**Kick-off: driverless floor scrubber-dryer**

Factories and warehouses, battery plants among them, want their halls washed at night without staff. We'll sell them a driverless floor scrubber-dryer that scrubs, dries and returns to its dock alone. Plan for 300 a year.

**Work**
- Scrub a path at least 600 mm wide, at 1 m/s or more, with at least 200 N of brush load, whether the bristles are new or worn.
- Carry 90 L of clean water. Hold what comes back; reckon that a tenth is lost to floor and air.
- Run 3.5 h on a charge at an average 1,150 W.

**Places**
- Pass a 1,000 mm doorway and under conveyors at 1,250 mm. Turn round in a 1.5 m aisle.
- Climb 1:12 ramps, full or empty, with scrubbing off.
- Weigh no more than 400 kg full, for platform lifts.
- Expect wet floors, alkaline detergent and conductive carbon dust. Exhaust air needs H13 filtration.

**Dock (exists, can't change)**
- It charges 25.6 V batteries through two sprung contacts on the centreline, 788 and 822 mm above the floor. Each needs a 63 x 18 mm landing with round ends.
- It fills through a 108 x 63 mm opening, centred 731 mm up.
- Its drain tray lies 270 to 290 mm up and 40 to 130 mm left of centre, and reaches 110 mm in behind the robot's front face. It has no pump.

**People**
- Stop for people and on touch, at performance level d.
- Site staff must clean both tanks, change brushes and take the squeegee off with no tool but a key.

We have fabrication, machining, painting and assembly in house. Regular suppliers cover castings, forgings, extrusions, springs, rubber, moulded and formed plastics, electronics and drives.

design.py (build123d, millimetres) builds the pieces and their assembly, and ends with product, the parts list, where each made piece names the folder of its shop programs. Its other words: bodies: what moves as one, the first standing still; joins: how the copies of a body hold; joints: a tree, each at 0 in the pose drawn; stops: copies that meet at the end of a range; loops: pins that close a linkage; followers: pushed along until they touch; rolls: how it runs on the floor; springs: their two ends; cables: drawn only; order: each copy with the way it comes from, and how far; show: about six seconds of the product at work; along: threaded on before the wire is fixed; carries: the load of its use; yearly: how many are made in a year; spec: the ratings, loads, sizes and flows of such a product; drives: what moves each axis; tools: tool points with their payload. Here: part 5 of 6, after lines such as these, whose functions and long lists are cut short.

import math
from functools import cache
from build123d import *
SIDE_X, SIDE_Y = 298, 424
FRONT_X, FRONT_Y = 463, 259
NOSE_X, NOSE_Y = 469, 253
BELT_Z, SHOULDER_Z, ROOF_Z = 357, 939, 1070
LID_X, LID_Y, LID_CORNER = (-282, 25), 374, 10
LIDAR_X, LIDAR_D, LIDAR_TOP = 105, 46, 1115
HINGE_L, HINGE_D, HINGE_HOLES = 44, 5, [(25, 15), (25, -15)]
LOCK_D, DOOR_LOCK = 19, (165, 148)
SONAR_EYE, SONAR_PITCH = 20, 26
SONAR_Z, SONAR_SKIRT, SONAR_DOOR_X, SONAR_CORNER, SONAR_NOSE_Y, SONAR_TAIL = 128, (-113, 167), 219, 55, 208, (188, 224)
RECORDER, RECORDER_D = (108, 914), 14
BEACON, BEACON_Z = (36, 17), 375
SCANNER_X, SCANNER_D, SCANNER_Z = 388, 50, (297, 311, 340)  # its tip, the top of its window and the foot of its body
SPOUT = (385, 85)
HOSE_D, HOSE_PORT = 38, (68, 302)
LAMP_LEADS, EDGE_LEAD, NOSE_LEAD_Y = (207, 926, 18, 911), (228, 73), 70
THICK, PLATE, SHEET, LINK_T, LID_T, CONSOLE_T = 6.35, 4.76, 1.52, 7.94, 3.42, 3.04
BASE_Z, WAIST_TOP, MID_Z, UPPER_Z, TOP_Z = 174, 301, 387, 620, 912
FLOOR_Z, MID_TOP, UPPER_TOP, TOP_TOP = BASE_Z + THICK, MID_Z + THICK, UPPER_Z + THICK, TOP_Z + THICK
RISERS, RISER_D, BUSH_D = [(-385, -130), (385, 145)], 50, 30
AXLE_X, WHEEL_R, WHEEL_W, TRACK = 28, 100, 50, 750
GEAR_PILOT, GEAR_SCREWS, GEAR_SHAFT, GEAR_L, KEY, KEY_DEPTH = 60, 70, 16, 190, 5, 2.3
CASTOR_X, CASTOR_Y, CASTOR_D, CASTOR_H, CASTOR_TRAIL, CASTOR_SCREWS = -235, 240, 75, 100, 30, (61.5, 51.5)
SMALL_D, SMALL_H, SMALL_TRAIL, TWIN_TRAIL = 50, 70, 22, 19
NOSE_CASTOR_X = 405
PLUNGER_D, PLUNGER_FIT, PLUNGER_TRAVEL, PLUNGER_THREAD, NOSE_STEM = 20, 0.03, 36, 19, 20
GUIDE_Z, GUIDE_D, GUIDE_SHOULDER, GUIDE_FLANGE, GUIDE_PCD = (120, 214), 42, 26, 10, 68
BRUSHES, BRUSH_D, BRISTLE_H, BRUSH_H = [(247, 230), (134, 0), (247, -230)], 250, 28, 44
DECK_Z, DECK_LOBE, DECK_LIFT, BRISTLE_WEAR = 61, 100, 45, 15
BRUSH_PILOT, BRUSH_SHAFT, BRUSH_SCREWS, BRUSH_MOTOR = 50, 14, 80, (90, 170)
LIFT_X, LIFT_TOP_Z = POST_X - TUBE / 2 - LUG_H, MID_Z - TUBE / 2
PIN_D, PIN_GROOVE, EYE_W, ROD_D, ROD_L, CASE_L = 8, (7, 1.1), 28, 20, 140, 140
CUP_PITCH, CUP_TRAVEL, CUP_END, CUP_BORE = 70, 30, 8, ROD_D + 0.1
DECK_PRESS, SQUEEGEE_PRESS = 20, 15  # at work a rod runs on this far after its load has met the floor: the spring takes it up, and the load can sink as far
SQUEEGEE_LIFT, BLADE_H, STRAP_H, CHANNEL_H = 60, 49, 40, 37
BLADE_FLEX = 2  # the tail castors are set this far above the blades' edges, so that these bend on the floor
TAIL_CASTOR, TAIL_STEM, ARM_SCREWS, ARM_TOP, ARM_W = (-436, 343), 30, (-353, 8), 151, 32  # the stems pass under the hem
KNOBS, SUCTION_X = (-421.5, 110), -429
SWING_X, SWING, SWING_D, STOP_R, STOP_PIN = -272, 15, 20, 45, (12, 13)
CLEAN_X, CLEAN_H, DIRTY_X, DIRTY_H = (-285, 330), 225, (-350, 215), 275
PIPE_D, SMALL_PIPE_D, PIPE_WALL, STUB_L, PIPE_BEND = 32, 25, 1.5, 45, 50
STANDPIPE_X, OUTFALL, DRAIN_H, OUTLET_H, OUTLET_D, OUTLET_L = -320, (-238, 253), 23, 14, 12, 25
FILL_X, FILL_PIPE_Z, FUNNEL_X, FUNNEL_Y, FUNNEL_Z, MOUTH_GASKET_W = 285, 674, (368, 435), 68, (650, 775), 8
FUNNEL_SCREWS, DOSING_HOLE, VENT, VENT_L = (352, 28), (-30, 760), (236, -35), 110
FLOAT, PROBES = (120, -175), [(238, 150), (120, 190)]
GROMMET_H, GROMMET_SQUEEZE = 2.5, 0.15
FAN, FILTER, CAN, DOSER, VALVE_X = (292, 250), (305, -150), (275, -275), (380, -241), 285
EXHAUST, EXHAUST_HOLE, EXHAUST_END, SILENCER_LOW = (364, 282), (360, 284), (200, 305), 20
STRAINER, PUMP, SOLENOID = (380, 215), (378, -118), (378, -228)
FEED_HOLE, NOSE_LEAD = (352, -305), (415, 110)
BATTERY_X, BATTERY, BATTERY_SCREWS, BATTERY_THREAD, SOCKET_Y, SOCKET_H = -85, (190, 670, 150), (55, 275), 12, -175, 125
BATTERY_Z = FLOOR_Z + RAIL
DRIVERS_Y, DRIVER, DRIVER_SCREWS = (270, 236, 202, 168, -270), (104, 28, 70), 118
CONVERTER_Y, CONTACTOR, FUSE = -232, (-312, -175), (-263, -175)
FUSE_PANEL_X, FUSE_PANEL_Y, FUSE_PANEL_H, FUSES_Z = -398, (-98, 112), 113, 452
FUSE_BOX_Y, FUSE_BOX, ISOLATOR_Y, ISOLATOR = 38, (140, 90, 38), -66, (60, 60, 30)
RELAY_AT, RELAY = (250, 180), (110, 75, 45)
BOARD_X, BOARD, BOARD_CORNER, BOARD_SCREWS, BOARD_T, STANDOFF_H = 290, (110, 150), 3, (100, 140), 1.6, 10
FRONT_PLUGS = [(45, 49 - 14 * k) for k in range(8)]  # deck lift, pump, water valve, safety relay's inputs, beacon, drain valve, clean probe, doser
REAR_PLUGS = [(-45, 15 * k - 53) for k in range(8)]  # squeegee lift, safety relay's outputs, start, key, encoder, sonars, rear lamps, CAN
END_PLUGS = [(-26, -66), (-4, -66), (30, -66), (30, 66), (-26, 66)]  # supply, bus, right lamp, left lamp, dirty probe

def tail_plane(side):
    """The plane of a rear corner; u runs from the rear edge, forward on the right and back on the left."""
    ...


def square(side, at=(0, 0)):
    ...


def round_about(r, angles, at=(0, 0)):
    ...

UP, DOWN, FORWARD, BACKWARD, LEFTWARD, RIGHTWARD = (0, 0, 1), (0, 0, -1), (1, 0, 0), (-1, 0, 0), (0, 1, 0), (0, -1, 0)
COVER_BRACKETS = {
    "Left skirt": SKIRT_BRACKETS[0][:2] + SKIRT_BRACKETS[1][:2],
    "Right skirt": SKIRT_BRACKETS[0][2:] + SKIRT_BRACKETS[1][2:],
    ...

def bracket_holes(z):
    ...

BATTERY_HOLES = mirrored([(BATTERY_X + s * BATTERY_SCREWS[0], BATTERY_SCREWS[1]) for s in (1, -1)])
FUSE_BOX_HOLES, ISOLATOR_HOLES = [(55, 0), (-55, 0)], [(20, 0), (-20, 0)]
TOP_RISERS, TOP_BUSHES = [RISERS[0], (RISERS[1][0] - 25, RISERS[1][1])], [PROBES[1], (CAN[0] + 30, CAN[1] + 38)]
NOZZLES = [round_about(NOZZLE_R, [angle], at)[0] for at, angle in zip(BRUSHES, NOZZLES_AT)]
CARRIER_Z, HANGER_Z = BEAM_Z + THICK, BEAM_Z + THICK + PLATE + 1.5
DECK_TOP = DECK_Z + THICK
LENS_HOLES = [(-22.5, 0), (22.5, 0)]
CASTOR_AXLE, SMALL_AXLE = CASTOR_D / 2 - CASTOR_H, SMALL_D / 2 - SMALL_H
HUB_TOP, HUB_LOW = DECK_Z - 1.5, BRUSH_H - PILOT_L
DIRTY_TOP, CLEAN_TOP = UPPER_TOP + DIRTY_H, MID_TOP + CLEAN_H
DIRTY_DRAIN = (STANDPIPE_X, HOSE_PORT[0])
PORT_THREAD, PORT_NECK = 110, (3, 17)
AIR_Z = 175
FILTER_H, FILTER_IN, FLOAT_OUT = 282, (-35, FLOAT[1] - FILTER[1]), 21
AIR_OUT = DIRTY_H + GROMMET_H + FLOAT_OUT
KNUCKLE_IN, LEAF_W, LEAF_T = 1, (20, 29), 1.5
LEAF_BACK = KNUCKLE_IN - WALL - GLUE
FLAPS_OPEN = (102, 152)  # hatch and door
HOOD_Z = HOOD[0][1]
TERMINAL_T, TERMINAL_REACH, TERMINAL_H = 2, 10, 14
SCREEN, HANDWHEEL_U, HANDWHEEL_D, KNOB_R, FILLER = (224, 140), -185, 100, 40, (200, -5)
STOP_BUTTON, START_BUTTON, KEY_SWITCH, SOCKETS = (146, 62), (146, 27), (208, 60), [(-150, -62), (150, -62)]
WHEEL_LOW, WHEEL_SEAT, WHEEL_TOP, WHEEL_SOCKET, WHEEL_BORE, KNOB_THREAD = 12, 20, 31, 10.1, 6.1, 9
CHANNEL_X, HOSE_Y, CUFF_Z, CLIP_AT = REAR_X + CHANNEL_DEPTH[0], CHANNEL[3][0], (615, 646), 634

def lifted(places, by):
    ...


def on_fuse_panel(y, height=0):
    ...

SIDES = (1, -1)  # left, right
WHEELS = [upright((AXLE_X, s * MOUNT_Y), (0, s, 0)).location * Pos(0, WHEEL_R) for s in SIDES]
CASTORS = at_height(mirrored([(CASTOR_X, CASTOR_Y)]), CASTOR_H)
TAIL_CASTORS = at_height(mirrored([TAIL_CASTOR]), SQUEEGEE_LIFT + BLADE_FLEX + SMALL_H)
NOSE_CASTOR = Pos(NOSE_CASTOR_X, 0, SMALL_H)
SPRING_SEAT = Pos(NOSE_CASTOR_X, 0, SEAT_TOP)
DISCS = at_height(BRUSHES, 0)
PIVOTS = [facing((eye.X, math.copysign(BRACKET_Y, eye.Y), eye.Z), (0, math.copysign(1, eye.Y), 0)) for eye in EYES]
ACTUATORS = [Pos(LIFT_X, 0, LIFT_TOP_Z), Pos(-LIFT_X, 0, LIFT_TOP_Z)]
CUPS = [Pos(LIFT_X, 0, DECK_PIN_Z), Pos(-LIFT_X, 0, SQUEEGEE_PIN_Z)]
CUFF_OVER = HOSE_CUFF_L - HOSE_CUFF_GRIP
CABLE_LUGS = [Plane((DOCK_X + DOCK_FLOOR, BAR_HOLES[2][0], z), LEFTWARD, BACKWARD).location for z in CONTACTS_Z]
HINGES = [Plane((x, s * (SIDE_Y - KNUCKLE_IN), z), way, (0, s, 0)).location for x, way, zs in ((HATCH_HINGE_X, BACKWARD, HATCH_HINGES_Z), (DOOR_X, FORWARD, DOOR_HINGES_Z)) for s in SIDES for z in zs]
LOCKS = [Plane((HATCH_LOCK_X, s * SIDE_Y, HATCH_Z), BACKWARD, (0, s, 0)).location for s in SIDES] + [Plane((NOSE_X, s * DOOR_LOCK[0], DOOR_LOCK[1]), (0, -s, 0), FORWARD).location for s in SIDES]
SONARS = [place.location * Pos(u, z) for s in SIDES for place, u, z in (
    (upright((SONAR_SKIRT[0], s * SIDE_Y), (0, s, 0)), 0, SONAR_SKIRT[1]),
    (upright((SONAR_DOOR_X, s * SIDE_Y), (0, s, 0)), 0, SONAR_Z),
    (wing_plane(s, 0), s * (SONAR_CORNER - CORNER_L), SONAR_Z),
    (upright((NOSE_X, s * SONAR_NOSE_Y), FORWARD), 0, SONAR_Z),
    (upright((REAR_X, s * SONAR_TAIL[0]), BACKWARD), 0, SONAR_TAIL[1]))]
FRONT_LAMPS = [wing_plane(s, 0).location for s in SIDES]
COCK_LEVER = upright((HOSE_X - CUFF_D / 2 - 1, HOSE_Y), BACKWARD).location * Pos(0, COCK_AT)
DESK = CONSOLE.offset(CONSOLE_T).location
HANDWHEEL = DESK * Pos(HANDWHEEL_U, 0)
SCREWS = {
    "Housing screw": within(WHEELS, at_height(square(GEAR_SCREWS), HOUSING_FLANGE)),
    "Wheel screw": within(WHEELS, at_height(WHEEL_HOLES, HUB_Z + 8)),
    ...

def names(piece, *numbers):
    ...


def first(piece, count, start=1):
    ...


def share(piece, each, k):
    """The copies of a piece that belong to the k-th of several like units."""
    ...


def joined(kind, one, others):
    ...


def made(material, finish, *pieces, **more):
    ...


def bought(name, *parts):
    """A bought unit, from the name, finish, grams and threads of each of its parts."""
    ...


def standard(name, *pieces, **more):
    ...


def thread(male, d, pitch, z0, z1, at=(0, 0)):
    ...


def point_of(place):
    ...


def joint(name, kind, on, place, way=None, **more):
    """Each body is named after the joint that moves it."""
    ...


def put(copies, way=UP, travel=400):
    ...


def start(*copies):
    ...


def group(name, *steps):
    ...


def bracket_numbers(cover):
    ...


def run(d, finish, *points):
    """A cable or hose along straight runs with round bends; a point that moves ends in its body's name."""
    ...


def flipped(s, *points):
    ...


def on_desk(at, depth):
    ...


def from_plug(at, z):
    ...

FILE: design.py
def down_front(k, z, start=None):
    """From the control board down the front riser, as the k-th of its cables."""
    u, v = round_about(15, [36 * k])[0]
    x, y = RISERS[1]
    start = start or from_plug(FRONT_PLUGS[k], 975)
    return [*start, (x - 25 + u, y + v, start[-1][2]), (x - 25 + u, y + v, 860), (x + u, y + v, 760), (x + u, y + v, z)]


def from_relay(u, v):
    return [(RELAY_AT[0] + u, RELAY_AT[1] + v, z) for z in (TOP_TOP + RELAY[2], 995)]


def from_fuses(x, y, z):
    """Out of the fuse box, up or down to that height."""
    return [(x, y, FUSES_Z + math.copysign(FUSE_BOX[1] / 2, z - FUSES_Z)), (x, y, z)]


def to_rear(k, start=None):
    """From the control board along the right of the tank's lid, as the k-th of that lane's cables."""
    start = start or from_plug(REAR_PLUGS[k], 990)
    return [*start, (start[0][0] - 20, -222, 983 - 6 * k), (-280, -222, 983 - 6 * k)]


def to_console(k, at, depth, d=4, start=None):
    return run(d, GREY, *to_rear(k, start), (-290, -at[0] - 35 * (abs(at[0] - 222) < 25), on_desk(at, depth + 25)[2]), on_desk(at, depth + 25), on_desk(at, depth))


def sonar_bus(hand, s):
    """From the rear sonar forward, over the door's hinge, to the front sonar and the safety edge."""
    door, z, y = f"{hand.lower()} door", SONAR_Z + SONAR_PITCH / 2, SIDE_Y - 12
    corner = (SONARS[2] * Pos(0, SONAR_PITCH / 2, -12)).position
    behind = [(corner.X - 20, corner.Y - 20, z, door), (*corner, door)]
    return [
        run(4, GREY, *flipped(s, (-453, 188, 211), (-400, 188, 211), (-385, 300, 211), (-300, 345, 211), (-165, 345, 211), (-165, 414.5, 211), (-165, 414.5, 165), (-150, 385, 154), (-113, 385, 154), (-113, y, 154))),
        run(4, GREY, *flipped(s, (-113, y, 154), (-113, 380, 154), (-80, 380, 154), (-80, y, 154), (110, y, 154), (125, 360, 150), (170, 345, 145, door), (SONAR_DOOR_X, 380, z, door), (SONAR_DOOR_X, y, z, door))),
        run(4, GREY, *flipped(s, (SONAR_DOOR_X, y, z, door), (SONAR_DOOR_X, 380, z, door), (295, 385, z, door), *behind)),
        run(4, GREY, *flipped(s, *behind[::-1], (425, SONAR_NOSE_Y, z, door), (NOSE_X - 12, SONAR_NOSE_Y, z, door))),
        run(4, GREY, *flipped(s, (NOSE_X - 12, SONAR_NOSE_Y, z - SONAR_PITCH, door), (435, SONAR_NOSE_Y, z - SONAR_PITCH, door), (435, *EDGE_LEAD, door), (NOSE_X, *EDGE_LEAD, door))),
    ]


def lamp_leads(k, s):
    front, rear = FRONT_LAMPS[k - 1] * Pos(-s * LAMP_LEADS[0], LAMP_LEADS[1]), tail_plane(s).location * Pos(-s * LAMP_LEADS[2], LAMP_LEADS[3])
    return [
        run(4, GREY, *from_plug(END_PLUGS[4 - k], 960), (385, s * 220, 945), tuple((front * Pos(0, 0, -35)).position), tuple((front * Pos(0, 0, 1)).position)),
        run(4, GREY, *to_rear(6), (-375, -125, 947), (-375, -125, 895), *(tuple((rear * Pos(0, v, h)).position) for v, h in ((-16, -40), (0, -6), (0, 1)))),
    ]


RED, GREY, LEAD, HOSE = "red rubber", "grey rubber", "black rubber", "#22262a rubber"
BOARD_TOP, COMPUTER_TOP, PLUG_Z, GLAND_Z = TOP_TOP + STANDOFF_H + BOARD_T, TOP_TOP + 48, FLOOR_Z + DRIVER[2], DECK_TOP + BRUSH_MOTOR[1] + 12
FUSE_Z, CONVERTER_Z, SOCKET_Z, OVER_BATTERY = FLOOR_Z + 40, FLOOR_Z + 50, BATTERY_Z + SOCKET_H, BATTERY_Z + BATTERY[2] + 16
HANDS = ((1, "Left", 1), (2, "Right", -1))
LINKS = [*first("Deck link", 4), *first("Squeegee link", 4)]
LINK_BODIES = [f"{lift} link {k}" for lift in ("deck", "squeegee") for k in (1, 2, 3, 4)]
DISC_BODIES = ("left brush", "middle brush", "right brush")
SILVER, DARK, BLACK = "#b9bbbd paint", "#55575a paint", "black paint"
LOCK_BODIES = ("left hatch lock", "right hatch lock", "left door lock", "right door lock")
FLAP_BODIES = ("left hatch", "right hatch", "left door", "right door")
LOWERED = {"squeegee lift": -SQUEEGEE_LIFT}
LOCKED = {"lock": "thread lock"}
WET = {**LOCKED, "material": "stainless steel 304", "finish": "stainless steel"}  # A2 screws, where water reaches
PANEL_THREAD = thread(True, 16, 1, 0, -10)

product = {
    "name": "Driverless floor scrubber-dryer",
    "yearly": 300,
    "pieces": {
        **made("mild steel S235", BLACK, "Base plate", "Keel", "Wheel mount", "Side beam", "Battery rail", "Castor bracket", "Door keeper", "Nose plate", "Post", "Post foot", "Post cap", "Cross rail", "Side rail", "Waist plate", "Waist wing", "Mid deck",
               "Roof bow", "Lidar stand", "Camera bracket", "Deck plate", "Deck bracket", "Lug", "Squeegee hanger", "Carrier", "Stop pin", "Castor arm",
               "Electrics cover", "Fuse panel", "Can holder"),
        **made("mild steel S235", SILVER, "Slot floor"),
        **made("aluminium 5052-H32", BLACK, "Upper deck", "Top plate"),
        **made("aluminium 5052-H32", SILVER, "Console"),
        **made("stainless steel 304", "stainless steel", "Deck link", "Squeegee link", "Rear strap", "Front strap", "Clean trough", "Clean hood", "Clean baffle", "Dirty trough", "Dirty hood", "Dirty baffle",
               "Low baffle", "Tank rib", "Lid boss", "Tank lid", "Basket", "Suction pipe", "Spout", "Hose stub", "Outlet stub", "Vent pipe", "Lid handle", "Spring seat", "Cover bracket"),
        **made("stainless steel 304", BLACK, "Squeegee beam", "Rear wall", "Front wall", "Funnel", "Funnel mouth", "Funnel stand", "Fill pipe"),
        **made("stainless steel 303", "stainless steel", "Clevis pin", "Swing pin"),
        **made("bearing steel 100Cr6", "chrome", "Plunger"),
        **made("steel C45", "blackened steel", "Axle"),
        **made("aluminium 6061-T6", "aluminium", "Bearing housing", "Brush hub", "Spring cup", "Plunger guide", "Handwheel"),
        **made("acetal (POM)", "black plastic", "Roller"),
        **made("stainless steel 304", "stainless steel", "Castor spring", "Cup spring"),
        **made("rubber NR", "#d9424c rubber", "Rear blade", "Front blade"),
        **made("foam", "black rubber", "Lid gasket", "Mouth gasket"),
        **made("copper", "nickel", "Charging bar"),
        **made("ABS", SILVER, "Roof", "Roof lid", "Brow cover", "Left side panel", "Right side panel", "Hatch", "Left skirt", "Right skirt", "Front frame", "Left door", "Right door", "Nose cover", "Waist cover",
               "Rear shell", "Left rear corner", "Right rear corner", "Service panel", "Sonar bezel", "Vent rim", "Camera hood"),
        **made("ABS", DARK, "Front panel", "Dock block"),
        **made("ABS", "black plastic", "Screw tab", "Roof ledge", "Hatch keeper"),
        **made("PA6-GF30", "black plastic", "Strap clamp"),
        **made("PC", "#16181a plastic", "Left front lamp", "Right front lamp", "Left rear lamp", "Right rear lamp"),
        **made("FR4", "green", "Control board"),
        **bought("servo motor with gearbox 24 V 400 W 3000 rpm, planetary 25:1, with encoder, key and 1.3 N m spring brake with hand release", ("Drive gearmotor", "black paint", 5000, *(thread(False, 6, 1, -THICK, -THICK - 12, at) for at in square(GEAR_SCREWS))), ("Drive shaft", "steel", 140)),
        **bought("drive wheel 200 x 50, polyurethane on aluminium, 300 kg", ("Wheel centre", "dark grey paint", 680), ("Tyre", "black rubber", 520)),
        **standard("BEARING 6005", "Inner ring", "Outer ring"),
        **bought("rotary shaft seal 30 x 47 x 7, type A, nbr", ("Shaft seal", "black rubber", 14)),
        **standard("shaft circlip DIN 471 25 x 1.2, groove 23.9 x 1.3", "Circlip", material="spring steel", finish="blackened spring steel", grams=2, flexible=True),
        **bought("swivel castor, top plate 77 x 67, 75 x 25 polyurethane, 75 kg", ("Castor plate", "blackened steel", 153), ("Castor fork", "blackened steel", 194), ("Castor wheel", "black rubber", 87)),
        **bought("swivel castor 50 x 18, stem M10 x 30, 40 kg", ("Tail castor stem", "zinc steel", 47, thread(True, 10, 1.5, 0, TAIL_STEM)), ("Tail castor fork", "zinc steel", 60), ("Tail castor wheel", "black rubber", 32)),
        **bought("heavy-duty twin-wheel castor 50, polyurethane on steel, stem M10 x 20, 150 kg", ("Nose castor stem", "zinc steel", 45, thread(True, 10, 1.5, 0, NOSE_STEM)), ("Nose castor body", "blackened steel", 130), ("Nose castor wheels", "black rubber", 260)),
        **standard("weld nut M8, DIN 929", "Weld nut", material="mild steel S235", finish=BLACK, grams=6, threads=[thread(False, 8, 1.25, -0.8, 6.5)]),
        **bought("linear ball bush LM20UU, 20 x 32 x 42, stainless, sealed", ("Guide bush", "stainless steel", 100)),
        **bought("polyurethane rubber buffer ring 21 x 40 x 12, 80 Shore A", ("Buffer", "black rubber", 14)),
        **bought("washer 8.4 x 40 x 2, stainless", ("Plunger washer", "stainless steel", 19)),
        **bought("brushless motor with planetary gearbox 24 V 200 W 3000 rpm, 10:1, with Hall sensors, shaft seal and key", ("Brush gearmotor", "black paint", 3900), ("Brush shaft", "steel", 140, thread(False, 5, 0.8, HUB_LOW + 0.5 - DECK_TOP, HUB_LOW + 14.5 - DECK_TOP))),
        **bought("disc brush 250, nylon on polypropylene, with steel ring for magnets", ("Brush block", "black plastic", 560), ("Brush ring", "zinc steel", 95), ("Bristles", "#1a1a1a plastic", 250)),
        **standard("MAGNET 12x4", "Magnet"),
        **bought("locating pin 8 x 19 with tapered head, stainless", ("Drive pin", "stainless steel", 7)),
        **bought("grooved pin 8 x 28, centre grooves, stainless, ISO 8742", ("Cup pin", "stainless steel", 11)),
        **bought("grooved pin 4 x 12, half length, stainless, ISO 8745", ("Peg", "stainless steel", 1)),
        **bought("washer 5.3 x 20 x 1.5, stainless", ("Hub washer", "stainless steel", 3)),
        **bought("hose nozzle 8, M10", ("Nozzle", "brass", 15, thread(True, 10, 1.5, 0, -6))),
        **bought("flanged plain bush 8 x 10 x 9.5, flange 15, plastic", ("Link bush", "dark grey plastic", 0.5)),
        **bought("flanged plain bush 20 x 23 x 6, flange 30, plastic", ("Swing bush", "dark grey plastic", 1.5)),
        **bought("thrust washer 20 x 42 x 1, plastic", ("Thrust washer", "dark grey plastic", 1.5)),
        **bought("electric linear actuator 24 V 36 W, 750 N, 12 mm/s, stroke 80, self-locking, with end switches and potentiometer", ("Actuator case", "aluminium", 900), ("Actuator rod", "stainless steel", 150)),
        **standard("DIN6799 7", "E-clip"),
        **standard("ISO4032 M10", "Stem nut"),
        **bought("star knob 32, M6x12 stainless stud, DIN 6336", ("Star knob", "black plastic", 15, thread(True, 6, 1, 0, -12))),
        **standard("shoulder screw 8 x 10, M6, ISO 7379, stainless", "Pivot screw", grams=11, threads=[thread(True, 6, 1, 0, -11)], **WET),
        **standard("shoulder screw 8 x 25, M6, ISO 7379, stainless", "Roller screw", grams=17, threads=[thread(True, 6, 1, 0, -11)], **WET),
        **bought("rubber grommet for a 40 mm hole and 32 mm pipe", ("Fill grommet", "black rubber", 5)),
        **bought("rubber grommet for a 60 mm hole and 52 mm pipe", ("Float grommet", "black rubber", 9)),
        **bought("rubber grommet for a 16 mm hole and 10 mm rod", ("Probe grommet", "black rubber", 2)),
        **bought("rubber grommet for a 10 mm hole and 6 mm hose", ("Dosing grommet", "black rubber", 1)),
        **bought("open rubber grommet for a 50 mm hole, 6.4 mm panel", ("Riser bush", "black rubber", 6)),
        **bought("open rubber grommet for a 30 mm hole, 6.4 mm panel", ("Hose bush", "black rubber", 3)),
        **bought("rubber hose cuff 32 with stainless thumbscrew clip", ("Hose cuff", "black rubber", 40)),
        **bought("float shut-off valve with elbow, 32 hose", ("Float valve", "black plastic", 90)),
        **standard("weld-on tank neck 100 with screw cap and EPDM seal", "Port neck", material="stainless steel 304", finish="stainless steel", grams=200, threads=[thread(True, PORT_THREAD, 4, *PORT_NECK)]),
        **bought("weld-on tank neck 100 with screw cap and EPDM seal", ("Port cap", "black plastic", 75, thread(False, PORT_THREAD, 4, PORT_NECK[0] + 1, PORT_NECK[1]))),
        **bought("tank level probe 200, 12 V, push-in", ("Level probe", "white plastic", 40)),
        **bought("self-closing motor ball valve DN20, 24 V 5 W, with O-ring push-fit inlet", ("Drain valve", "grey plastic", 650)),
        **bought("brushless bypass suction fan 24 V 550 W, with CAN driver and silencer", ("Suction fan", "dark grey paint", 2900)),
        **bought("sealed filter housing with front door and H13 cartridge 105 x 150 for carbon dust", ("Dust module", "grey plastic", 1900)),
        **bought("canister 2 L, HDPE, with vented cap and dip tube", ("Detergent can", "white plastic", 140)),
        **bought("peristaltic dosing pump 24 V 5 W", ("Dosing pump", "white plastic", 220)),
        **bought("stop cock with bowl strainer, 12 push-fit", ("Strainer", "grey plastic", 160)),
        **bought("diaphragm pump 24 V 30 W, 3 L/min", ("Water pump", "black plastic", 650)),
        **bought("solenoid valve 24 V 6 W, normally closed, three outlets", ("Water valve", "black plastic", 190)),
        **bought("ribbed drain hose 38 with cuff and ball cock", ("Drain hose", "black rubber", 285), ("Drain cock", "black plastic", 60), ("Cock lever", "dark grey plastic", 6)),
        **bought("spring clip for 44 mm pipe, plastic", ("Hose clip", "black plastic", 12)),
        **bought("LiFePO4 battery 25.6 V 160 Ah, with management board, protection, thermistor and handle", ("Battery", "dark grey paint", 35000, *(thread(False, 8, 1.25, 0, BATTERY_THREAD, (x - BATTERY_X, y)) for x, y in BATTERY_HOLES))),
        **bought("brushless motor driver 24 V, 25 A, 60 A peak, CAN, brake output, safe enable input", ("Motor driver", "aluminium", 380)),
        **bought("DC converter 24 V to 12 V 10 A, with enable input", ("Converter", "aluminium", 350)),
        **bought("DC contactor 250 A, coil 24 V 4 W, with mirror contact", ("Contactor", "black plastic", 450)),
        **bought("MIDI fuse holder with 125 A fuse", ("Fuse holder", "black plastic", 70)),
        **bought("fuse box 250 A with clip-on cover and minus bar: MIDI fuses 2 x 60 A, blade fuses 4 x 30 A and 10 A, and a separate way with 15 A", ("Fuse box", "black plastic", 450, *(thread(False, 4, 0.7, 0, 8, at) for at in FUSE_BOX_HOLES))),
        **bought("rotary battery isolator 250 A with detents", ("Isolator", "black plastic", 190, *(thread(False, 4, 0.7, 0, 8, at) for at in ISOLATOR_HOLES)), ("Isolator knob", "red plastic", 25)),
        **bought("configurable safety relay 24 V 3 W, PL d: inputs for a two-channel stop, three 8k2 edges, a scanner, a mirror contact and hold-to-run; two outputs 2 A", ("Safety relay", "yellow plastic", 300)),
        **bought("angled crimp lug 6 mm2, M4, tinned copper", ("Cable lug", "tin", 4)),
        **bought("fanless navigation computer 12 V 35 W, with radio and inertial unit", ("Computer", "aluminium", 1500)),
        **bought("hexagon standoff M3 x 10, male and female", ("Standoff", "brass", 2, thread(True, 3, 0.5, 0, -6), thread(False, 3, 0.5, STANDOFF_H, STANDOFF_H - 7))),
        **bought("navigation laser scanner 360 degrees, 12 V 4 W", ("Lidar", "black plastic", 240)),
        **bought("safety laser scanner 270 degrees, 24 V 4 W, with two stop outputs, Ethernet and mounting flange", ("Safety scanner", "black plastic", 300)),
        **bought("depth camera 90 x 25 x 25, USB", ("Depth camera", "black plastic", 72, *(thread(False, 3, 0.5, 0, 5, at) for at in LENS_HOLES))),
        **bought("video camera 14 mm, USB", ("Recorder", "black plastic", 15)),
        **bought("infrared docking transceiver 12 V", ("Beacon", "black plastic", 15)),
        **bought("twin-eye ultrasonic sensor 12 V, RS-485", ("Sonar", "black plastic", 25)),
        **bought("LED strip 24 V 1.5 W, 100 long", ("LED strip", "white plastic", 2)),
        **bought("rubber safety edge with 8k2 end resistor, mitred, left", ("Left safety edge", "black rubber", 150)),
        **bought("rubber safety edge with 8k2 end resistor, mitred, right", ("Right safety edge", "black rubber", 150)),
        **bought("rubber safety edge with 8k2 end resistor, 220 long", ("Nose safety edge", "black rubber", 60)),
        **standard("INSERT M4x4", "Insert"),

        **bought("bond-on hinge 44 x 49, stainless", ("Fixed leaf", "stainless steel", 14), ("Moving leaf", "stainless steel", 17, *(thread(False, 2.5, 0.45, LEAF_BACK, LEAF_BACK - LEAF_T, at) for at in HINGE_HOLES))),
        **bought("cam lock 19 x 16, cam 35, keyed alike", ("Lock barrel", "blackened steel", 18, thread(True, LOCK_D, 1, 0, -16)), ("Lock plug", "zinc steel", 22), ("Lock nut", "zinc steel", 3, thread(False, LOCK_D, 1, 0, 3))),
        **bought("touch screen 10 inch, 12 V 8 W, with adhesive gasket", ("Screen", "black plastic", 620)),
        **bought("emergency stop button 16 mm, twist release, 2 NC", ("Stop button", "zinc steel", 10, PANEL_THREAD), ("Stop head", "red plastic", 6)),
        **bought("push button 16 mm, 2 NO", ("Start button", "black plastic", 12, PANEL_THREAD)),
        **bought("key switch 16 mm, 24 V 3 A", ("Key switch", "chrome", 25, PANEL_THREAD)),
        **bought("USB panel socket 16 mm, with cap", ("Socket", "black plastic", 10, PANEL_THREAD)),
        **bought("panel nut M16 x 1", ("Panel nut", "zinc steel", 2, thread(False, 16, 1, 0, 3))),
        **bought("rotary encoder 5 V with detents, 16 mm bush, 10 mm shaft with M6 end", ("Steering encoder", "black plastic", 40, PANEL_THREAD), ("Steering shaft", "steel", 15, thread(True, 6, 1, WHEEL_SEAT, WHEEL_TOP - 2))),
        **standard("DIN1587 M6", "Dome nut"),
        **bought("ball handle 16, M5 stud", ("Ball knob", "chrome", 18, thread(True, 5, 0.8, 0, -7))),
        **bought("filler neck 50 with screw cap, 16 hose", ("Filler neck", "grey plastic", 40, thread(True, 52, 3, 3, 17)), ("Filler cap", "aluminium", 90, thread(False, 52, 3, 3, 18))),
        **standard("ISO4762 M3x6", "Board screw", "Camera screw", **LOCKED),
        **standard("ISO4762 M4x8", "Pump screw", "Tank screw", "Holder screw", "Lidar screw", "Bracket screw", "Fuse screw", **WET),
        **standard("ISO4762 M4x10", "Driver screw", "Fan screw", "Computer screw", **LOCKED),
        **standard("ISO4762 M4x12", "Bow screw", "Stand screw", **LOCKED),
        **standard("ISO4762 M4x16", "Clamp screw", **WET),
        **standard("ISO4762 M5x10", "Arm screw", **WET),
        **standard("ISO4762 M5x12", "Hub screw", "Shelf screw", **WET),
        **standard("ISO4762 M6x14", "Motor screw", "Post screw", "Top screw", **WET),
        **standard("ISO4762 M6x16", "Wheel screw", "Guide screw", **WET),
        **standard("ISO4762 M6x25", "Housing screw", **WET),
        **standard("ISO4762 M8x16", "Castor screw", "Plunger screw", "Swing screw", **WET),
        **standard("ISO4762 M8x40", "Battery screw", **WET),
        **standard("ISO7380 M2.5x5", "Hinge screw", **WET),
        **standard("ISO7380 M4x6", "Slot screw", "Terminal screw", **LOCKED),
        **standard("ISO7380 M4x8", "Cover screw", "Contact screw"),
        **standard("ISO7380 M4x10", "Strap screw", **WET),
        **standard("ISO7380 M4x12", "Brow screw"),
        **standard("ISO7380 M5x8", "Box screw", **LOCKED),
        **standard("ISO10642 M4x10", "Ledge screw"),
        **standard("TAPPING 2.9x9.5", "Dock screw"),
    },
    "bodies": {
        "frame": ["Base plate-1"],
        **{f"{hand.lower()} wheel": [f"{piece}-{k}" for piece in ("Axle", "Circlip", "Drive shaft", "Wheel centre", "Tyre")] + share("Inner ring", 2, k) + share("Wheel screw", 6, k) for k, hand, _ in HANDS},
        **{f"{hand.lower()} {body}": [f"{piece}-{k}"] for k, hand, _ in HANDS for body, piece in (
            ("castor", "Castor fork"), ("castor wheel", "Castor wheel"), ("tail castor", "Tail castor fork"), ("tail wheel", "Tail castor wheel"), ("roller", "Roller"))},
        "plunger": ["Plunger-1", "Spring seat-1", "Buffer-1", "Plunger washer-1", "Plunger screw-1", "Nose castor stem-1"],
        "nose castor": ["Nose castor body-1"],
        "nose wheels": ["Nose castor wheels-1"],
        **{body: [copy, *share("Link bush", 2, k)] for k, (body, copy) in enumerate(zip(LINK_BODIES, LINKS), 1)},
        "deck": ["Deck plate-1", "Deck bracket-1", *names("Lug", 5, 6), *first("Brush gearmotor", 3), *first("Motor screw", 12), *first("Nozzle", 3), *names("Pivot screw", 2, 4, 6, 8), "Clevis pin-3", "E-clip-3"],
        **{body: [f"{piece}-{k}" for piece in ("Brush shaft", "Brush hub", "Hub washer", "Hub screw", "Brush block", "Brush ring", "Bristles")] + share("Magnet", 3, k) + share("Drive pin", 3, k) for k, body in enumerate(DISC_BODIES, 1)},
        **{f"{lift} {body}": copies for k, lift in enumerate(("deck", "squeegee"), 1) for body, copies in (
            ("actuator", [f"Actuator case-{k}"]), ("lift", [f"Actuator rod-{k}", f"Cup pin-{k}"]), ("float", [f"Spring cup-{k}", f"Cup spring-{k}"]))},
        "hanger": ["Squeegee hanger-1", *names("Lug", 7, 8), "Swing pin-1", "Swing screw-1", *names("Pivot screw", 10, 12, 14, 16), "Clevis pin-4", "E-clip-4"],
        "squeegee swing": ["Carrier-1", "Swing bush-1", "Thrust washer-1", "Stop pin-1", "Squeegee beam-1", "Rear wall-1", "Front wall-1", "Rear blade-1", "Front blade-1", "Rear strap-1", "Front strap-1", "Hose stub-1", "Hose cuff-1",
                           *(copy for piece in ("Strap clamp", "Castor arm", "Tail castor stem", "Roller screw", "Star knob") for copy in first(piece, 2)),
                           *first("Clamp screw", 4), *first("Arm screw", 4), *first("Strap screw", 5), *first("Stem nut", 4)],
        **{f"{hand.lower()} hatch": [f"Hatch-{k}", f"Lock barrel-{k}", f"Lock nut-{k}", *share("Moving leaf", 2, k), *share("Hinge screw", 4, k)] for k, hand, _ in HANDS},
        **{f"{hand.lower()} door": [f"{hand} door-1", f"{hand} safety edge-1", f"Lock barrel-{k + 2}", f"Lock nut-{k + 2}", *share("Moving leaf", 2, k + 2), *first("Sonar", 3, 5 * k - 3), *first("Sonar bezel", 3, 5 * k - 3)] for k, hand, _ in HANDS},
        **{body: [f"Lock plug-{k}"] for k, body in enumerate(LOCK_BODIES, 1)},
        "roof lid": ["Roof lid-1"],
        "handwheel": ["Steering shaft-1", "Handwheel-1", "Dome nut-1", "Ball knob-1"],
        "stop button": ["Stop head-1"],
        "isolator": ["Isolator knob-1"],
        "drain cock": ["Cock lever-1"],
    },
    "joins": [
        # MIG welds of the two frames and the deck
        *joined("weld", "Base plate-1", [*first("Keel", 2), *first("Wheel mount", 2), *first("Side beam", 2), *first("Battery rail", 2), *first("Castor bracket", 2), "Door keeper-1"]),
        *([f"Side beam-{k}", f"Wheel mount-{k}", "weld"] for k in (1, 2)),
        ["Nose plate-1", "Door keeper-1", "weld"],
        *(join for k in (1, 2, 3, 4) for join in joined("weld", f"Post-{k}", [f"Post foot-{k}", f"Post cap-{k}", "Waist plate-1" if k % 2 else f"Waist wing-{k // 2}", "Mid deck-1", f"Cross rail-{2 - k % 2}", f"Side rail-{(k + 1) // 2}"])),
        *(join for k, holder in enumerate(("Cross rail-1", "Cross rail-2", "Deck bracket-1", "Squeegee hanger-1"), 1) for join in joined("weld", holder, share("Lug", 2, k))),
        *(join for k in (1, 2) for join in joined("weld", f"Castor bracket-{k}", share("Weld nut", 4, k))),
        ["Deck bracket-1", "Deck plate-1", "weld"],
        ["Stop pin-1", "Carrier-1", "weld"],
        # TIG welds of the squeegee's channel and the tanks
        *joined("weld", "Squeegee beam-1", ["Rear wall-1", "Front wall-1", "Hose stub-1"]),
        *joined("weld", "Clean trough-1", ["Clean hood-1", "Clean baffle-1", "Outlet stub-1"]),
        *joined("weld", "Dirty trough-1", ["Dirty hood-1", "Dirty baffle-1", "Low baffle-1", *first("Tank rib", 4), "Suction pipe-1", "Hose stub-2", "Hose stub-3"]),
        *joined("weld", "Dirty hood-1", first("Lid boss", 4)),
        *joined("weld", "Clean hood-1", ["Vent pipe-1", *first("Port neck", 2)]),
        *joined("weld", "Funnel-1", ["Funnel mouth-1", "Fill pipe-1"]),
        ["Funnel mouth-1", "Funnel stand-1", "weld"],
        *joined("weld", "Tank lid-1", ["Basket-1", "Lid handle-1"]),
        *(join for k in (1, 2) for join in joined("press", f"Bearing housing-{k}", [*share("Outer ring", 2, k), f"Shaft seal-{k}"]) + joined("press", f"Axle-{k}", share("Inner ring", 2, k))),
        *(join for k in (1, 2, 3) for join in joined("glue", f"Brush hub-{k}", share("Drive pin", 3, k) + share("Magnet", 3, k)) + joined("magnet", f"Brush ring-{k}", share("Magnet", 3, k))),
        *(join for k in (1, 2, 3) for join in joined("glue", f"Brush block-{k}", [f"Brush ring-{k}", f"Bristles-{k}"])),
        *(join for k, copy in enumerate(LINKS, 1) for join in joined("press", copy, share("Link bush", 2, k))),
        *([f"Cup pin-{k}", f"Actuator rod-{k}", "press"] for k in (1, 2)),
        ["Swing bush-1", "Carrier-1", "press"],
        *joined("glue", "Plunger guide-1", first("Guide bush", 2)),  # retaining compound
        ["Buffer-1", "Spring seat-1", "glue"],
        *joined("press", "Mid deck-1", first("Peg", len(bracket_holes(MID_TOP)))),
        ["Float grommet-1", "Dirty hood-1", "press"],
        ["Lid gasket-1", "Dirty hood-1", "glue"],
        *([f"Hose cuff-{k}", pipe_end, "clamp"] for k, pipe_end in enumerate(("Hose stub-1", "Suction pipe-1", "Hose stub-2"), 1)),
        ["Float valve-1", "Float grommet-1", "press"],
        *([f"Level probe-{k}", f"Probe grommet-{k}", "press"] for k in (1, 2)),
        ["Spout-1", "Drain valve-1", "glue"],
        ["Detergent can-1", "Can holder-1", "rests"],
        ["Drain hose-1", "Service panel-1", "snap"],
        ["Drain hose-1", "Hose clip-1", "clamp"],
        *(join for cover in COVER_BRACKETS for join in joined("glue", f"{cover}-1", names("Cover bracket", *bracket_numbers(cover)))),
        *([f"Screw tab-{k}", cover, "glue"] for k, cover in enumerate(("Rear shell-1", "Left rear corner-1", "Rear shell-1", "Right rear corner-1", "Roof-1", "Roof-1"), 1)),
        *([f"Insert-{k}", holder, "press"] for k, holder in enumerate([*first("Screw tab", 6), *["Front frame-1"] * 8, *["Roof-1"] * 4, "Rear shell-1"], 1)),  # set with heat
        *(join for k, hand, _ in HANDS for join in (
            *joined("glue", f"{hand} side panel-1", [*share("Fixed leaf", 2, k), f"Hatch keeper-{k}"]),
            *joined("glue", f"Hatch-{k}", share("Moving leaf", 2, k)),
            *joined("glue", f"{hand} skirt-1", [*share("Fixed leaf", 2, k + 2), f"Sonar-{5 * k - 4}", f"Sonar bezel-{5 * k - 4}"]),
            *joined("glue", f"{hand} door-1", [*share("Moving leaf", 2, k + 2), *first("Sonar", 3, 5 * k - 3), *first("Sonar bezel", 3, 5 * k - 3), f"{hand} safety edge-1"]),
            *joined("glue", f"{hand} rear corner-1", [f"Sonar-{5 * k}", f"Sonar bezel-{5 * k}"]),
            *joined("glue", "Front frame-1", [f"{hand} front lamp-1", f"LED strip-{k}"]),
            *joined("glue", "Rear shell-1", [f"{hand} rear lamp-1", f"LED strip-{k + 2}"]))),
        *joined("glue", "Front frame-1", ["Recorder-1", "Beacon-1", "Mouth gasket-1"]),
        *([f"Vent rim-{k}", cover, "glue"] for k, cover in enumerate(("Left side panel-1", "Right side panel-1", "Rear shell-1"), 1)),
        *joined("glue", "Roof-1", ["Roof ledge-1", "Camera hood-1"]),
        *joined("glue", "Console-1", ["Screen-1", "Filler neck-1"]),
        ["Depth camera-1", "Camera hood-1", "glue"],
        ["Nose safety edge-1", "Nose cover-1", "glue"],
    ],
    "joints": [
        *(joint(f"{hand.lower()} wheel", "hinge", "frame", WHEELS[k - 1], LEFTWARD) for k, hand, _ in HANDS),
        *(joint(body, "hinge", "frame", PIVOTS[2 * k], LEFTWARD) for k, body in enumerate(LINK_BODIES)),
        joint("deck", "hinge", LINK_BODIES[0], PIVOTS[1], LEFTWARD),
        joint("hanger", "hinge", LINK_BODIES[4], PIVOTS[9], LEFTWARD),
        *(joint(body, "hinge", "deck", place) for body, place in zip(DISC_BODIES, lifted(DISCS, DECK_TOP))),
        *(each for k, (lift, travel) in enumerate((("deck", [-BRISTLE_WEAR - DECK_PRESS, DECK_LIFT]), ("squeegee", [-SQUEEGEE_LIFT - BLADE_FLEX - SQUEEGEE_PRESS, 0]))) for each in (
            joint(f"{lift} actuator", "hinge", "frame", ACTUATORS[k], LEFTWARD),
            joint(f"{lift} lift", "slide", f"{lift} actuator", ACTUATORS[k] * Pos(0, 0, -CASE_L), range=travel),
            joint(f"{lift} float", "slide", f"{lift} lift", CUPS[k] * Pos(0, 0, CUP_PITCH), range=[0, CUP_TRAVEL]))),
        joint("squeegee swing", "hinge", "hanger", Pos(SWING_X, 0, CARRIER_Z), range=[-SWING, SWING], holds_by="load"),
        *(each for k, hand, _ in HANDS for side in [hand.lower()] for each in (
            joint(f"{side} castor", "hinge", "frame", CASTORS[k - 1]),
            joint(f"{side} castor wheel", "hinge", f"{side} castor", CASTORS[k - 1] * Pos(-CASTOR_TRAIL, 0, CASTOR_AXLE), LEFTWARD),
            joint(f"{side} tail castor", "hinge", "squeegee swing", TAIL_CASTORS[k - 1]),
            joint(f"{side} tail wheel", "hinge", f"{side} tail castor", TAIL_CASTORS[k - 1] * Pos(-SMALL_TRAIL, 0, SMALL_AXLE), LEFTWARD),
            joint(f"{side} roller", "hinge", "squeegee swing", SCREWS["Roller screw"][k - 1]))),
        joint("plunger", "slide", "frame", NOSE_CASTOR, range=[0, PLUNGER_TRAVEL]),
        joint("nose castor", "hinge", "plunger", NOSE_CASTOR),
        joint("nose wheels", "hinge", "nose castor", NOSE_CASTOR * Pos(-TWIN_TRAIL, 0, SMALL_AXLE), LEFTWARD),
        *(joint(body, "hinge", "frame", HINGES[2 * k], way, range=[0, FLAPS_OPEN[k // 2]], after={LOCK_BODIES[k]: 90}, holds_by="hand") for k, (body, way) in enumerate(zip(FLAP_BODIES, (DOWN, UP, UP, DOWN)))),
        *(joint(body, "hinge", flap, place, way, range=[0, 90], holds_by=[f"Lock plug-{k}", f"Lock barrel-{k}"]) for k, (body, flap, place, way) in enumerate(zip(LOCK_BODIES, FLAP_BODIES, LOCKS, (LEFTWARD, LEFTWARD, FORWARD, BACKWARD)), 1)),
        joint("roof lid", "slide", "frame", Pos(sum(LID_X) / 2, 0, ROOF_Z), range=[0, 120], loose=True),
        joint("handwheel", "hinge", "frame", HANDWHEEL, holds_by=["Steering shaft-1", "Steering encoder-1"]),
        joint("stop button", "slide", "frame", DESK * Pos(STOP_BUTTON), range=[-4, 0], holds_by=["Stop head-1", "Stop button-1"]),
        joint("isolator", "hinge", "frame", on_fuse_panel(ISOLATOR_Y, ISOLATOR[2]), range=[0, 90], holds_by=["Isolator knob-1", "Isolator-1"]),
        joint("drain cock", "hinge", "frame", COCK_LEVER, range=[0, 90], holds_by=["Cock lever-1", "Drain cock-1"]),
    ],
    "stops": [
        *({"joint": "squeegee swing", "at": s * SWING, "between": ["Stop pin-1", "Squeegee hanger-1"]} for s in SIDES),
        *({"joint": f"{lift} float", "at": at, "between": [f"Cup pin-{k}", f"Spring cup-{k}"]} for k, lift in enumerate(("deck", "squeegee"), 1) for at in (0, CUP_TRAVEL)),
        {"joint": "plunger", "at": 0, "between": ["Plunger washer-1", "Plunger guide-1"]},
        {"joint": "plunger", "at": PLUNGER_TRAVEL, "between": ["Buffer-1", "Plunger guide-1"]},  # the buffer takes the last 3 mm
        *({"joint": f"{hand.lower()} hatch", "at": 0, "between": [f"Hatch-{k}", f"Hatch keeper-{k}"]} for k, hand, _ in HANDS),
        *({"joint": f"{hand.lower()} door", "at": FLAPS_OPEN[1], "between": [f"{hand} door-1", f"{hand} skirt-1"]} for _, hand, _ in HANDS),
        *({"joint": f"{hand.lower()} door", "at": 0, "between": [f"{hand} door-1", "Door keeper-1"]} for _, hand, _ in HANDS),
    ],
    "loops": [
        *({"between": [LINK_BODIES[k], "deck" if k < 4 else "hanger"], "at": point_of(PIVOTS[2 * k + 1]), "axis": list(LEFTWARD)} for k in (1, 2, 3, 5, 6, 7)),
        *({"between": [f"{lift} float", body], "at": point_of(place), "axis": list(LEFTWARD)} for lift, body, place in zip(("deck", "squeegee"), ("deck", "hanger"), CUPS)),
    ],
    "followers": [{"joint": f"{lift} float", "between": [f"Spring cup-{k}", f"Cup pin-{k}"], "toward": -1} for k, lift in enumerate(("deck", "squeegee"), 1)],
    "springs": [
        {"copy": "Castor spring-1", "from": ["plunger", point_of(SPRING_SEAT)], "to": ["frame", [NOSE_CASTOR_X, 0, BASE_Z - GUIDE_FLANGE]]},
        *({"copy": f"Cup spring-{k}", "from": [f"{lift} float", point_of(place * Pos(0, 0, CUP_END))], "to": [f"{lift} lift", point_of(place * Pos(0, 0, CUP_PITCH - CUP_END))]} for k, (lift, place) in enumerate(zip(("deck", "squeegee"), CUPS), 1)),
    ],
    "drives": [
        *({"joint": f"{hand.lower()} wheel", "by": [f"Drive gearmotor-{k}", f"Drive shaft-{k}"], "rated": 28, "peak": 70, "speed": 690, "brake": True} for k, hand, _ in HANDS),
        *({"joint": body, "by": [f"Brush gearmotor-{k}", f"Brush shaft-{k}"], "rated": 5.7, "peak": 14, "speed": 1800} for k, body in enumerate(DISC_BODIES, 1)),
        *({"joint": f"{lift} lift", "by": [f"Actuator case-{k}", f"Actuator rod-{k}"], "rated": 750, "peak": 900, "speed": 12, "brake": True} for k, lift in enumerate(("deck", "squeegee"), 1)),
    ],
    "rolls": {"along": list(FORWARD), "wheels": [[f"{hand.lower()} {body}", f"{piece}-{k}"] for k, hand, _ in HANDS for body, piece in (("wheel", "Tyre"), ("castor wheel", "Castor wheel"))] + [["nose wheels", "Nose castor wheels-1"]]},
    "tools": [{"on": "Clean trough-1", "at": [sum(CLEAN_X) / 2, 0, MID_TOP + CLEAN_H / 2], "payload_kg": 90}],
    "carries": [{"on": ["Mid deck-1"], "newtons": 880}, {"on": ["Upper deck-1"], "newtons": 800}],  # the water, fresh or recovered
    # Rails
    # Battery, 25.6 V, 100 A rated and 226 A peak, on 35 mm2: plus through the 125 A fuse and the contactor to the fuse box, minus through the isolator to the box's bar.
    # Switched, from the fuse box, each on a two-core lead of its own: two wheel drivers (60 A peak, 60 A fuse, 10 mm2; brake output, encoder input), three brush drivers (25 A, 30 A fuse, 4 mm2; Hall inputs),
    #   the fan with its own driver (23 A, 30 A fuse, 4 mm2), and the control board's 24 V plane (10 A fuse, 1.5 mm2), which drives both actuators, the pump, the dosing pump and both valves.
    # Control, 25.6 V, from ahead of the contactor through the box's 15 A fuse, 2.5 mm2: to the converter, and through the board and the key switch to the logic, the lamps, the safety relay and the converter's enable input.
    # 12 V, 10 A, from the converter: on one lead the computer, with the screen, the lidar and the cameras; through the board the sonars, beacon and level probes.
    # The safety relay reads both contacts of the stop button, each safety edge with its end resistor, the scanner's two stop outputs and the contactor's mirror contact. It feeds the scanner, whose scans go to the computer.
    #   One output feeds the contactor's coil and the board's precharge resistor, the other the enable inputs of the five drivers, which close the brakes at once when it falls. So a stop cuts all seven drives, pump and valves.
    #   While the start button is held, the relay passes over the edges and the scanner, but never the stop button, and the handwheel backs the robot off at a creep. Without power it is pushed, with the brakes released by hand.
    # CAN links board, computer, drivers and fan. The charging bars go to the battery's own charging port, which its management board keeps dead until the dock is confirmed.
    "cables": [
        run(12, RED, (-194, SOCKET_Y + 8, SOCKET_Z), (FUSE[0], -160, SOCKET_Z), (FUSE[0], -160, FUSE_Z)),  # battery to fuse
        run(12, RED, (FUSE[0], -190, FUSE_Z), (FUSE[0], -190, 305), (CONTACTOR[0], -188, 305), (CONTACTOR[0], -188, PLUG_Z)),  # fuse to contactor
        run(12, RED, *from_fuses(-410, -22, 345), (-410, -172, 345), (CONTACTOR[0], -162, 345), (CONTACTOR[0], -162, PLUG_Z)),  # contactor to the fuse box
        run(12, LEAD, (-194, SOCKET_Y - 8, SOCKET_Z), (-250, -200, SOCKET_Z), (-330, -200, 345), (-423, -190, 360), (-423, -80, 360), (-420, -80, FUSES_Z - ISOLATOR[1] / 2)),  # battery's minus to the isolator
        run(12, LEAD, (-416, -80, FUSES_Z + ISOLATOR[1] / 2), (-416, -80, 545), *from_fuses(-416, 10, 545)[::-1]),  # and on to the box's bar
        *(run(d, LEAD, *from_fuses(-416, y0, 345), (-305, y, 345), (-305, y, PLUG_Z)) for d, y0, y in zip((12, 9, 9, 9), (100, 86, 73, 60), DRIVERS_Y)),  # box to the left drivers
        run(12, LEAD, *from_fuses(-429, -6, 372), (-410, -215, 372), (-305, -270, 345), (-305, -270, PLUG_Z)),  # and to the right one
        run(8, RED, *from_fuses(-428, 8, 346), (-428, -110, 346), (-400, -165, 325), (-275, -178, 318), (-275, -178, 265), (FUSE[0], -190, 250), (FUSE[0], -190, FUSE_Z)),  # main fuse to the control fuse
        run(7, RED, *from_fuses(-405, 20, 334), (-405, -200, 334), (-262, CONVERTER_Y, 310), (-262, CONVERTER_Y, CONVERTER_Z)),  # box to converter, two cores
        run(8, RED, *to_rear(-1, from_plug(END_PLUGS[0], 990)), (-385, -143, 989), (-385, -143, 720), *from_fuses(-416, 60, 580)[::-1]),  # box to control board, three cores
        run(9, LEAD, *from_fuses(-416, 46, 358), (-340, 125, 345), (-255, 125, 340), (-200, 125, OVER_BATTERY), (60, 125, OVER_BATTERY), (200, 125, 343), (385, 145, 345), (385, 145, 690), (FAN[0] + 52, FAN[1], 690)),  # box to fan
        run(4, GREY, *from_plug(REAR_PLUGS[7], 985), (*TOP_RISERS[1], 985), (*TOP_RISERS[1], 860), (372, 165, 760), (372, 165, 675), (FAN[0] + 52, FAN[1], 675)),  # CAN to the fan
        run(7, GREY, *to_rear(-2, from_plug(END_PLUGS[1], 995)), (-385, -132, 995), (-385, -132, 320), (-275, CONVERTER_Y, 320), (-275, CONVERTER_Y, CONVERTER_Z)),  # 12 V, both enables, CAN, the contactor's coil and its mirror contact
        run(4, GREY, (-322, CONVERTER_Y, CONVERTER_Z), (-322, CONVERTER_Y, 262), (-330, CONTACTOR[1], 262), (-330, CONTACTOR[1], FLOOR_Z + 56)),  # on to the contactor
        run(4, GREY, (-312, CONVERTER_Y, CONVERTER_Z), (-312, CONVERTER_Y, 274), (-318, -270, 274), (-318, -270, PLUG_Z)),  # CAN and enable on to the right driver
        run(4, GREY, (-262, -268, PLUG_Z), (-262, -268, 314), (-274, -100, 314), (-274, 168, 314), (-274, 168, PLUG_Z)),  # and to the left ones
        *(run(4, GREY, (-283, y, PLUG_Z), (-283, y, 275), (-291, y + 34, 275), (-291, y + 34, PLUG_Z)) for y in DRIVERS_Y[1:4]),  # and from driver to driver
        run(5, RED, *to_rear(8, [(LIDAR_X + 54, -75, COMPUTER_TOP), (LIDAR_X + 54, -75, 990)]), (-375, -137, 935), (-375, -137, 309), (-296, CONVERTER_Y, 309), (-296, CONVERTER_Y, CONVERTER_Z)),  # 12 V to the computer
        *(run(13, LEAD, *flipped(s, (-275, 266, PLUG_Z), (-275, 266, 325), (-205, 280, OVER_BATTERY), (AXLE_X + 30, 280, OVER_BATTERY), (AXLE_X + 12, 178, 290), (AXLE_X + 12, 178, WHEEL_R + 52))) for s in SIDES),  # wheel motors on 6 mm2, brakes and encoders
        *(run(10, LEAD, (-260, y0, PLUG_Z), (-260, y0, 330), (-205, y0, OVER_BATTERY + 4), (x0, y0, OVER_BATTERY + 4), (x0 + 20, (y0 + y) / 2, z), (x - 20, y, z, "deck"), (x - 20, y, GLAND_Z, "deck"))
          for y0, x0, z, (x, y) in zip(DRIVERS_Y[1:4], (90, 60, 45), (315, 315, 330), BRUSHES)),  # brush motors on 2.5 mm2, and Hall sensors
        *(run(6, finish, *(tuple((lug * Pos(TERMINAL_REACH, 0, h)).position) for h in (TERMINAL_H, 45)), (385 + by, 145, lug.position.Z), (385 + by, 145, 346 + by), (185, 145, 346 + by), (185, SOCKET_Y, 346 + by), (70, SOCKET_Y, SOCKET_Z + by), (24, SOCKET_Y, SOCKET_Z + by))
          for finish, lug, by in zip((LEAD, RED), CABLE_LUGS, (5, -5))),  # charging bars
        run(5, GREY, *down_front(0, 352), (305, 160, 348), (290, -110, 338), (LIFT_X, -110, 338, "deck actuator"), (LIFT_X, -63, 338, "deck actuator")),
        run(5, GREY, *to_rear(0), (-392, -122, 983), (-392, -122, 338), (-LIFT_X, -110, 338, "squeegee actuator"), (-LIFT_X, -63, 338, "squeegee actuator")),
        run(4, GREY, *down_front(1, 500), (416, 110, 500), (410, PUMP[1] - 20, 500), (PUMP[0], PUMP[1] - 20, 490), (PUMP[0], PUMP[1] - 20, MID_TOP + 58)),
        run(4, GREY, *down_front(2, 510), (420, 110, 510), (420, -200, 510), (420, SOLENOID[1], 440), (SOLENOID[0] + 16, SOLENOID[1], 440)),
        run(5, GREY, *down_front(3, 440, from_relay(45, -25)), (418, 110, 440), (418, 50, 440), (SCANNER_X, 10, 440), (SCANNER_X, 10, MID_TOP + 3)),  # the scanner's supply and stop outputs
        run(5, GREY, *down_front(8, 450, [(LIDAR_X + 54, 75, COMPUTER_TOP), (LIDAR_X + 54, 75, 1005)]), (412, 110, 450), (412, 50, 450), (SCANNER_X, -10, 450), (SCANNER_X, -10, MID_TOP + 3)),  # its Ethernet
        run(4, GREY, *down_front(9, 362, from_relay(45, -10)), (315, 130, 345), (275, 120, 320), (275, 120, 250), (*NOSE_LEAD, 225), (*NOSE_LEAD, 130), (440, NOSE_LEAD_Y, EDGE_LEAD[1]), (NOSE_X, NOSE_LEAD_Y, EDGE_LEAD[1])),  # nose edge
        run(5, GREY, *from_plug(FRONT_PLUGS[3], 995), *from_relay(25, -25)[::-1]),  # door edges, mirror contact and start button to the safety relay
        run(5, GREY, *from_plug(REAR_PLUGS[1], 995), *from_relay(-15, -25)[::-1]),  # its supply and outputs
        run(3, GREY, *down_front(4, BEACON_Z - 8), (430, 50, BEACON_Z), (430, 0, BEACON_Z), (FRONT_X - 13, 0, BEACON_Z)),
        run(4, GREY, *down_front(5, 700), (VALVE_X + 60, SPOUT[1], 700), (VALVE_X + 33, SPOUT[1], 700)),
        run(3, GREY, *down_front(6, 660)[:4], (*PROBES[0], 760), (*PROBES[0], CLEAN_TOP + GROMMET_H + 12)),
        run(3, GREY, *from_plug(END_PLUGS[4], 960), (*PROBES[1], 960), (*PROBES[1], DIRTY_TOP + GROMMET_H + 12)),
        run(4, GREY, *from_plug(FRONT_PLUGS[7], 960), (410, -120, 960), (410, -120, 880), (400, -232, 860), (400, -232, 770), (*DOSER, 740), (*DOSER, UPPER_TOP + 85)),
        run(4, GREY, *from_plug(REAR_PLUGS[7], 975), (205, 30, 975), (205, 30, 945), (LIDAR_X + 65, 30, 945)),  # computer's CAN
        run(5, GREY, (LIDAR_X + 54, 30, COMPUTER_TOP), (LIDAR_X + 54, 30, 1020), (LIDAR_X + 54, 0, 1052), (LIDAR_X + 27, 0, 1052)),
        *(run(4, GREY, (LIDAR_X + 54, y0, COMPUTER_TOP), (LIDAR_X + 54, y0, 995), *rest) for y0, *rest in (
            (-20, (385, -20, 975), (405, 0, HOOD_Z), (NOSE_X - 29, 0, HOOD_Z)),
            (-40, (385, -70, 975), (412, -70, 950), (425, -70, 891), (433, -45, 891)),
            (60, (385, RECORDER[0], 975), (410, RECORDER[0], 950), (410, *RECORDER), (FRONT_X - 22, *RECORDER)))),  # cameras
        *(to_console(7, at, depth, d, [(LIDAR_X + 54, -60, COMPUTER_TOP), (LIDAR_X + 54, -60, 990)]) for at, depth, d in (((0, 0), 22, 6), (SOCKETS[0], 20, 4), (SOCKETS[1], 20, 4))),
        *(to_console(k, at, depth) for k, at, depth in ((2, START_BUTTON, 26), (3, KEY_SWITCH, 28), (4, (HANDWHEEL_U, 0), 30))),
        to_console(1, STOP_BUTTON, 28, 5, from_relay(-40, -25)),
        *(run(4, GREY, *to_rear(5), (-376, -120, 953), (-376, -120, 345), (-400, s * SONAR_TAIL[0], 320), (-400, s * SONAR_TAIL[0], 237), (-453, s * SONAR_TAIL[0], 237)) for s in SIDES),  # sonar bus and safety edges
        *(lead for _, hand, s in HANDS for lead in sonar_bus(hand, s)),
        *(lead for k, _, s in HANDS for lead in lamp_leads(k, s)),
        # Hoses
        # The suction hose is a wire-reinforced stretch hose, 400 long at rest and 800 drawn out; it hangs in a bow
        run(PIPE_D, HOSE, (SUCTION_X, 0, CARRIER_Z + STUB_L + CUFF_OVER, "squeegee swing"), (SUCTION_X, 0, 225, "squeegee swing"), (-340, -78, 320), (-330, -70, 430), (STANDPIPE_X, 0, 520), (STANDPIPE_X, 0, UPPER_TOP + SHEET - STUB_L - CUFF_OVER)),
        run(PIPE_D, HOSE, (*EXHAUST, UPPER_TOP + SILENCER_LOW), (*EXHAUST, 422), (*EXHAUST, 353), (*EXHAUST_END, 295), (*EXHAUST_END, BASE_Z - 12)),  # the fan's exhaust, out under the base plate
        run(PIPE_D, HOSE, (CHANNEL_X + 10, *HOSE_PORT), (*DIRTY_DRAIN, HOSE_PORT[1]), (*DIRTY_DRAIN, UPPER_TOP + SHEET - STUB_L - CUFF_OVER)),
        run(PIPE_D, HOSE, (FLOAT[0] + 32, FLOAT[1], UPPER_TOP + AIR_OUT), (FILTER[0] + FILTER_IN[0] - 45, FLOAT[1], UPPER_TOP + AIR_OUT)),
        run(PIPE_D, HOSE, (FAN[0], FILTER[1] + 92, UPPER_TOP + AIR_Z), (FAN[0], FAN[1] - 55, UPPER_TOP + AIR_Z)),
        run(12, HOSE, (STRAINER[0] - 12, STRAINER[1], MID_TOP + 97), (STRAINER[0] - 12, STRAINER[1], 560), (345, 150, 560), (345, 0, 560), (PUMP[0] - 16, PUMP[1] + 30, 560), (PUMP[0] - 16, PUMP[1] + 30, MID_TOP + 76)),
        run(12, HOSE, (PUMP[0] + 16, PUMP[1] + 30, MID_TOP + 76), (PUMP[0] + 16, PUMP[1] + 30, 540), (SOLENOID[0], SOLENOID[1] + 10, 540), (SOLENOID[0], SOLENOID[1] + 10, MID_TOP + 87)),
        *(run(8, HOSE, (SOLENOID[0] + 10 * k, SOLENOID[1] - 10, MID_TOP + 87), (SOLENOID[0] + 10 * k, SOLENOID[1] - 10, 530), (u, v, 530), (u, v, 342), (275, -170 + 12 * k, 330), *rest)
          for k, (u, v), rest in zip((-1, 0, 1), round_about(6, (0, 120, 240), FEED_HOLE), (
              [(*NOZZLES[2], 270), (*NOZZLES[2], 150, "deck"), (*NOZZLES[2], DECK_TOP + 24, "deck")],
              [(275, 140, 330), (*NOZZLES[0], 270), (*NOZZLES[0], 150, "deck"), (*NOZZLES[0], DECK_TOP + 24, "deck")],
              [(195, -100, 300), (110, -62, 220), (105, -62, 150, "deck"), (NOZZLES[1][0], -20, 130, "deck"), (*NOZZLES[1], DECK_TOP + 24, "deck")]))),
        run(16, HOSE, on_desk(FILLER, 44), on_desk(FILLER, 66), (150, -205, 945), (*TOP_BUSHES[1], 965), (*TOP_BUSHES[1], 900), (CAN[0] + 10, CAN[1] + 20, 869)),  # detergent
        run(6, HOSE, (*CAN, 869), (*CAN, 900), (350, -295, 900), (350, -295, 660), (DOSER[0] - 8, -295, 660), (DOSER[0] - 8, DOSER[1] - 22, 660)),
        run(6, HOSE, (DOSER[0] + 8, DOSER[1] + 22, 660), (DOSER[0] + 8, -78, 660), (405, -78, 805), (340, DOSING_HOLE[0], 800), (340, *DOSING_HOLE), (FUNNEL_X[0] + 6, *DOSING_HOLE)),
    ],
    "order": [
        *(group(f"castor bracket {k}", start(f"Castor bracket-{k}"), put(share("Weld nut", 4, k), UP, 90)) for k in (1, 2)),
        group("base", start("Base plate-1"), put([*first("Keel", 2), *first("Wheel mount", 2), "Door keeper-1"], DOWN, 150), put(first("Side beam", 2), DOWN, 150), put("Nose plate-1", FORWARD, 20),
              put(first("Battery rail", 2), UP, 30), *(put(f"@castor bracket {k}", DOWN, 150) for k in (1, 2))),
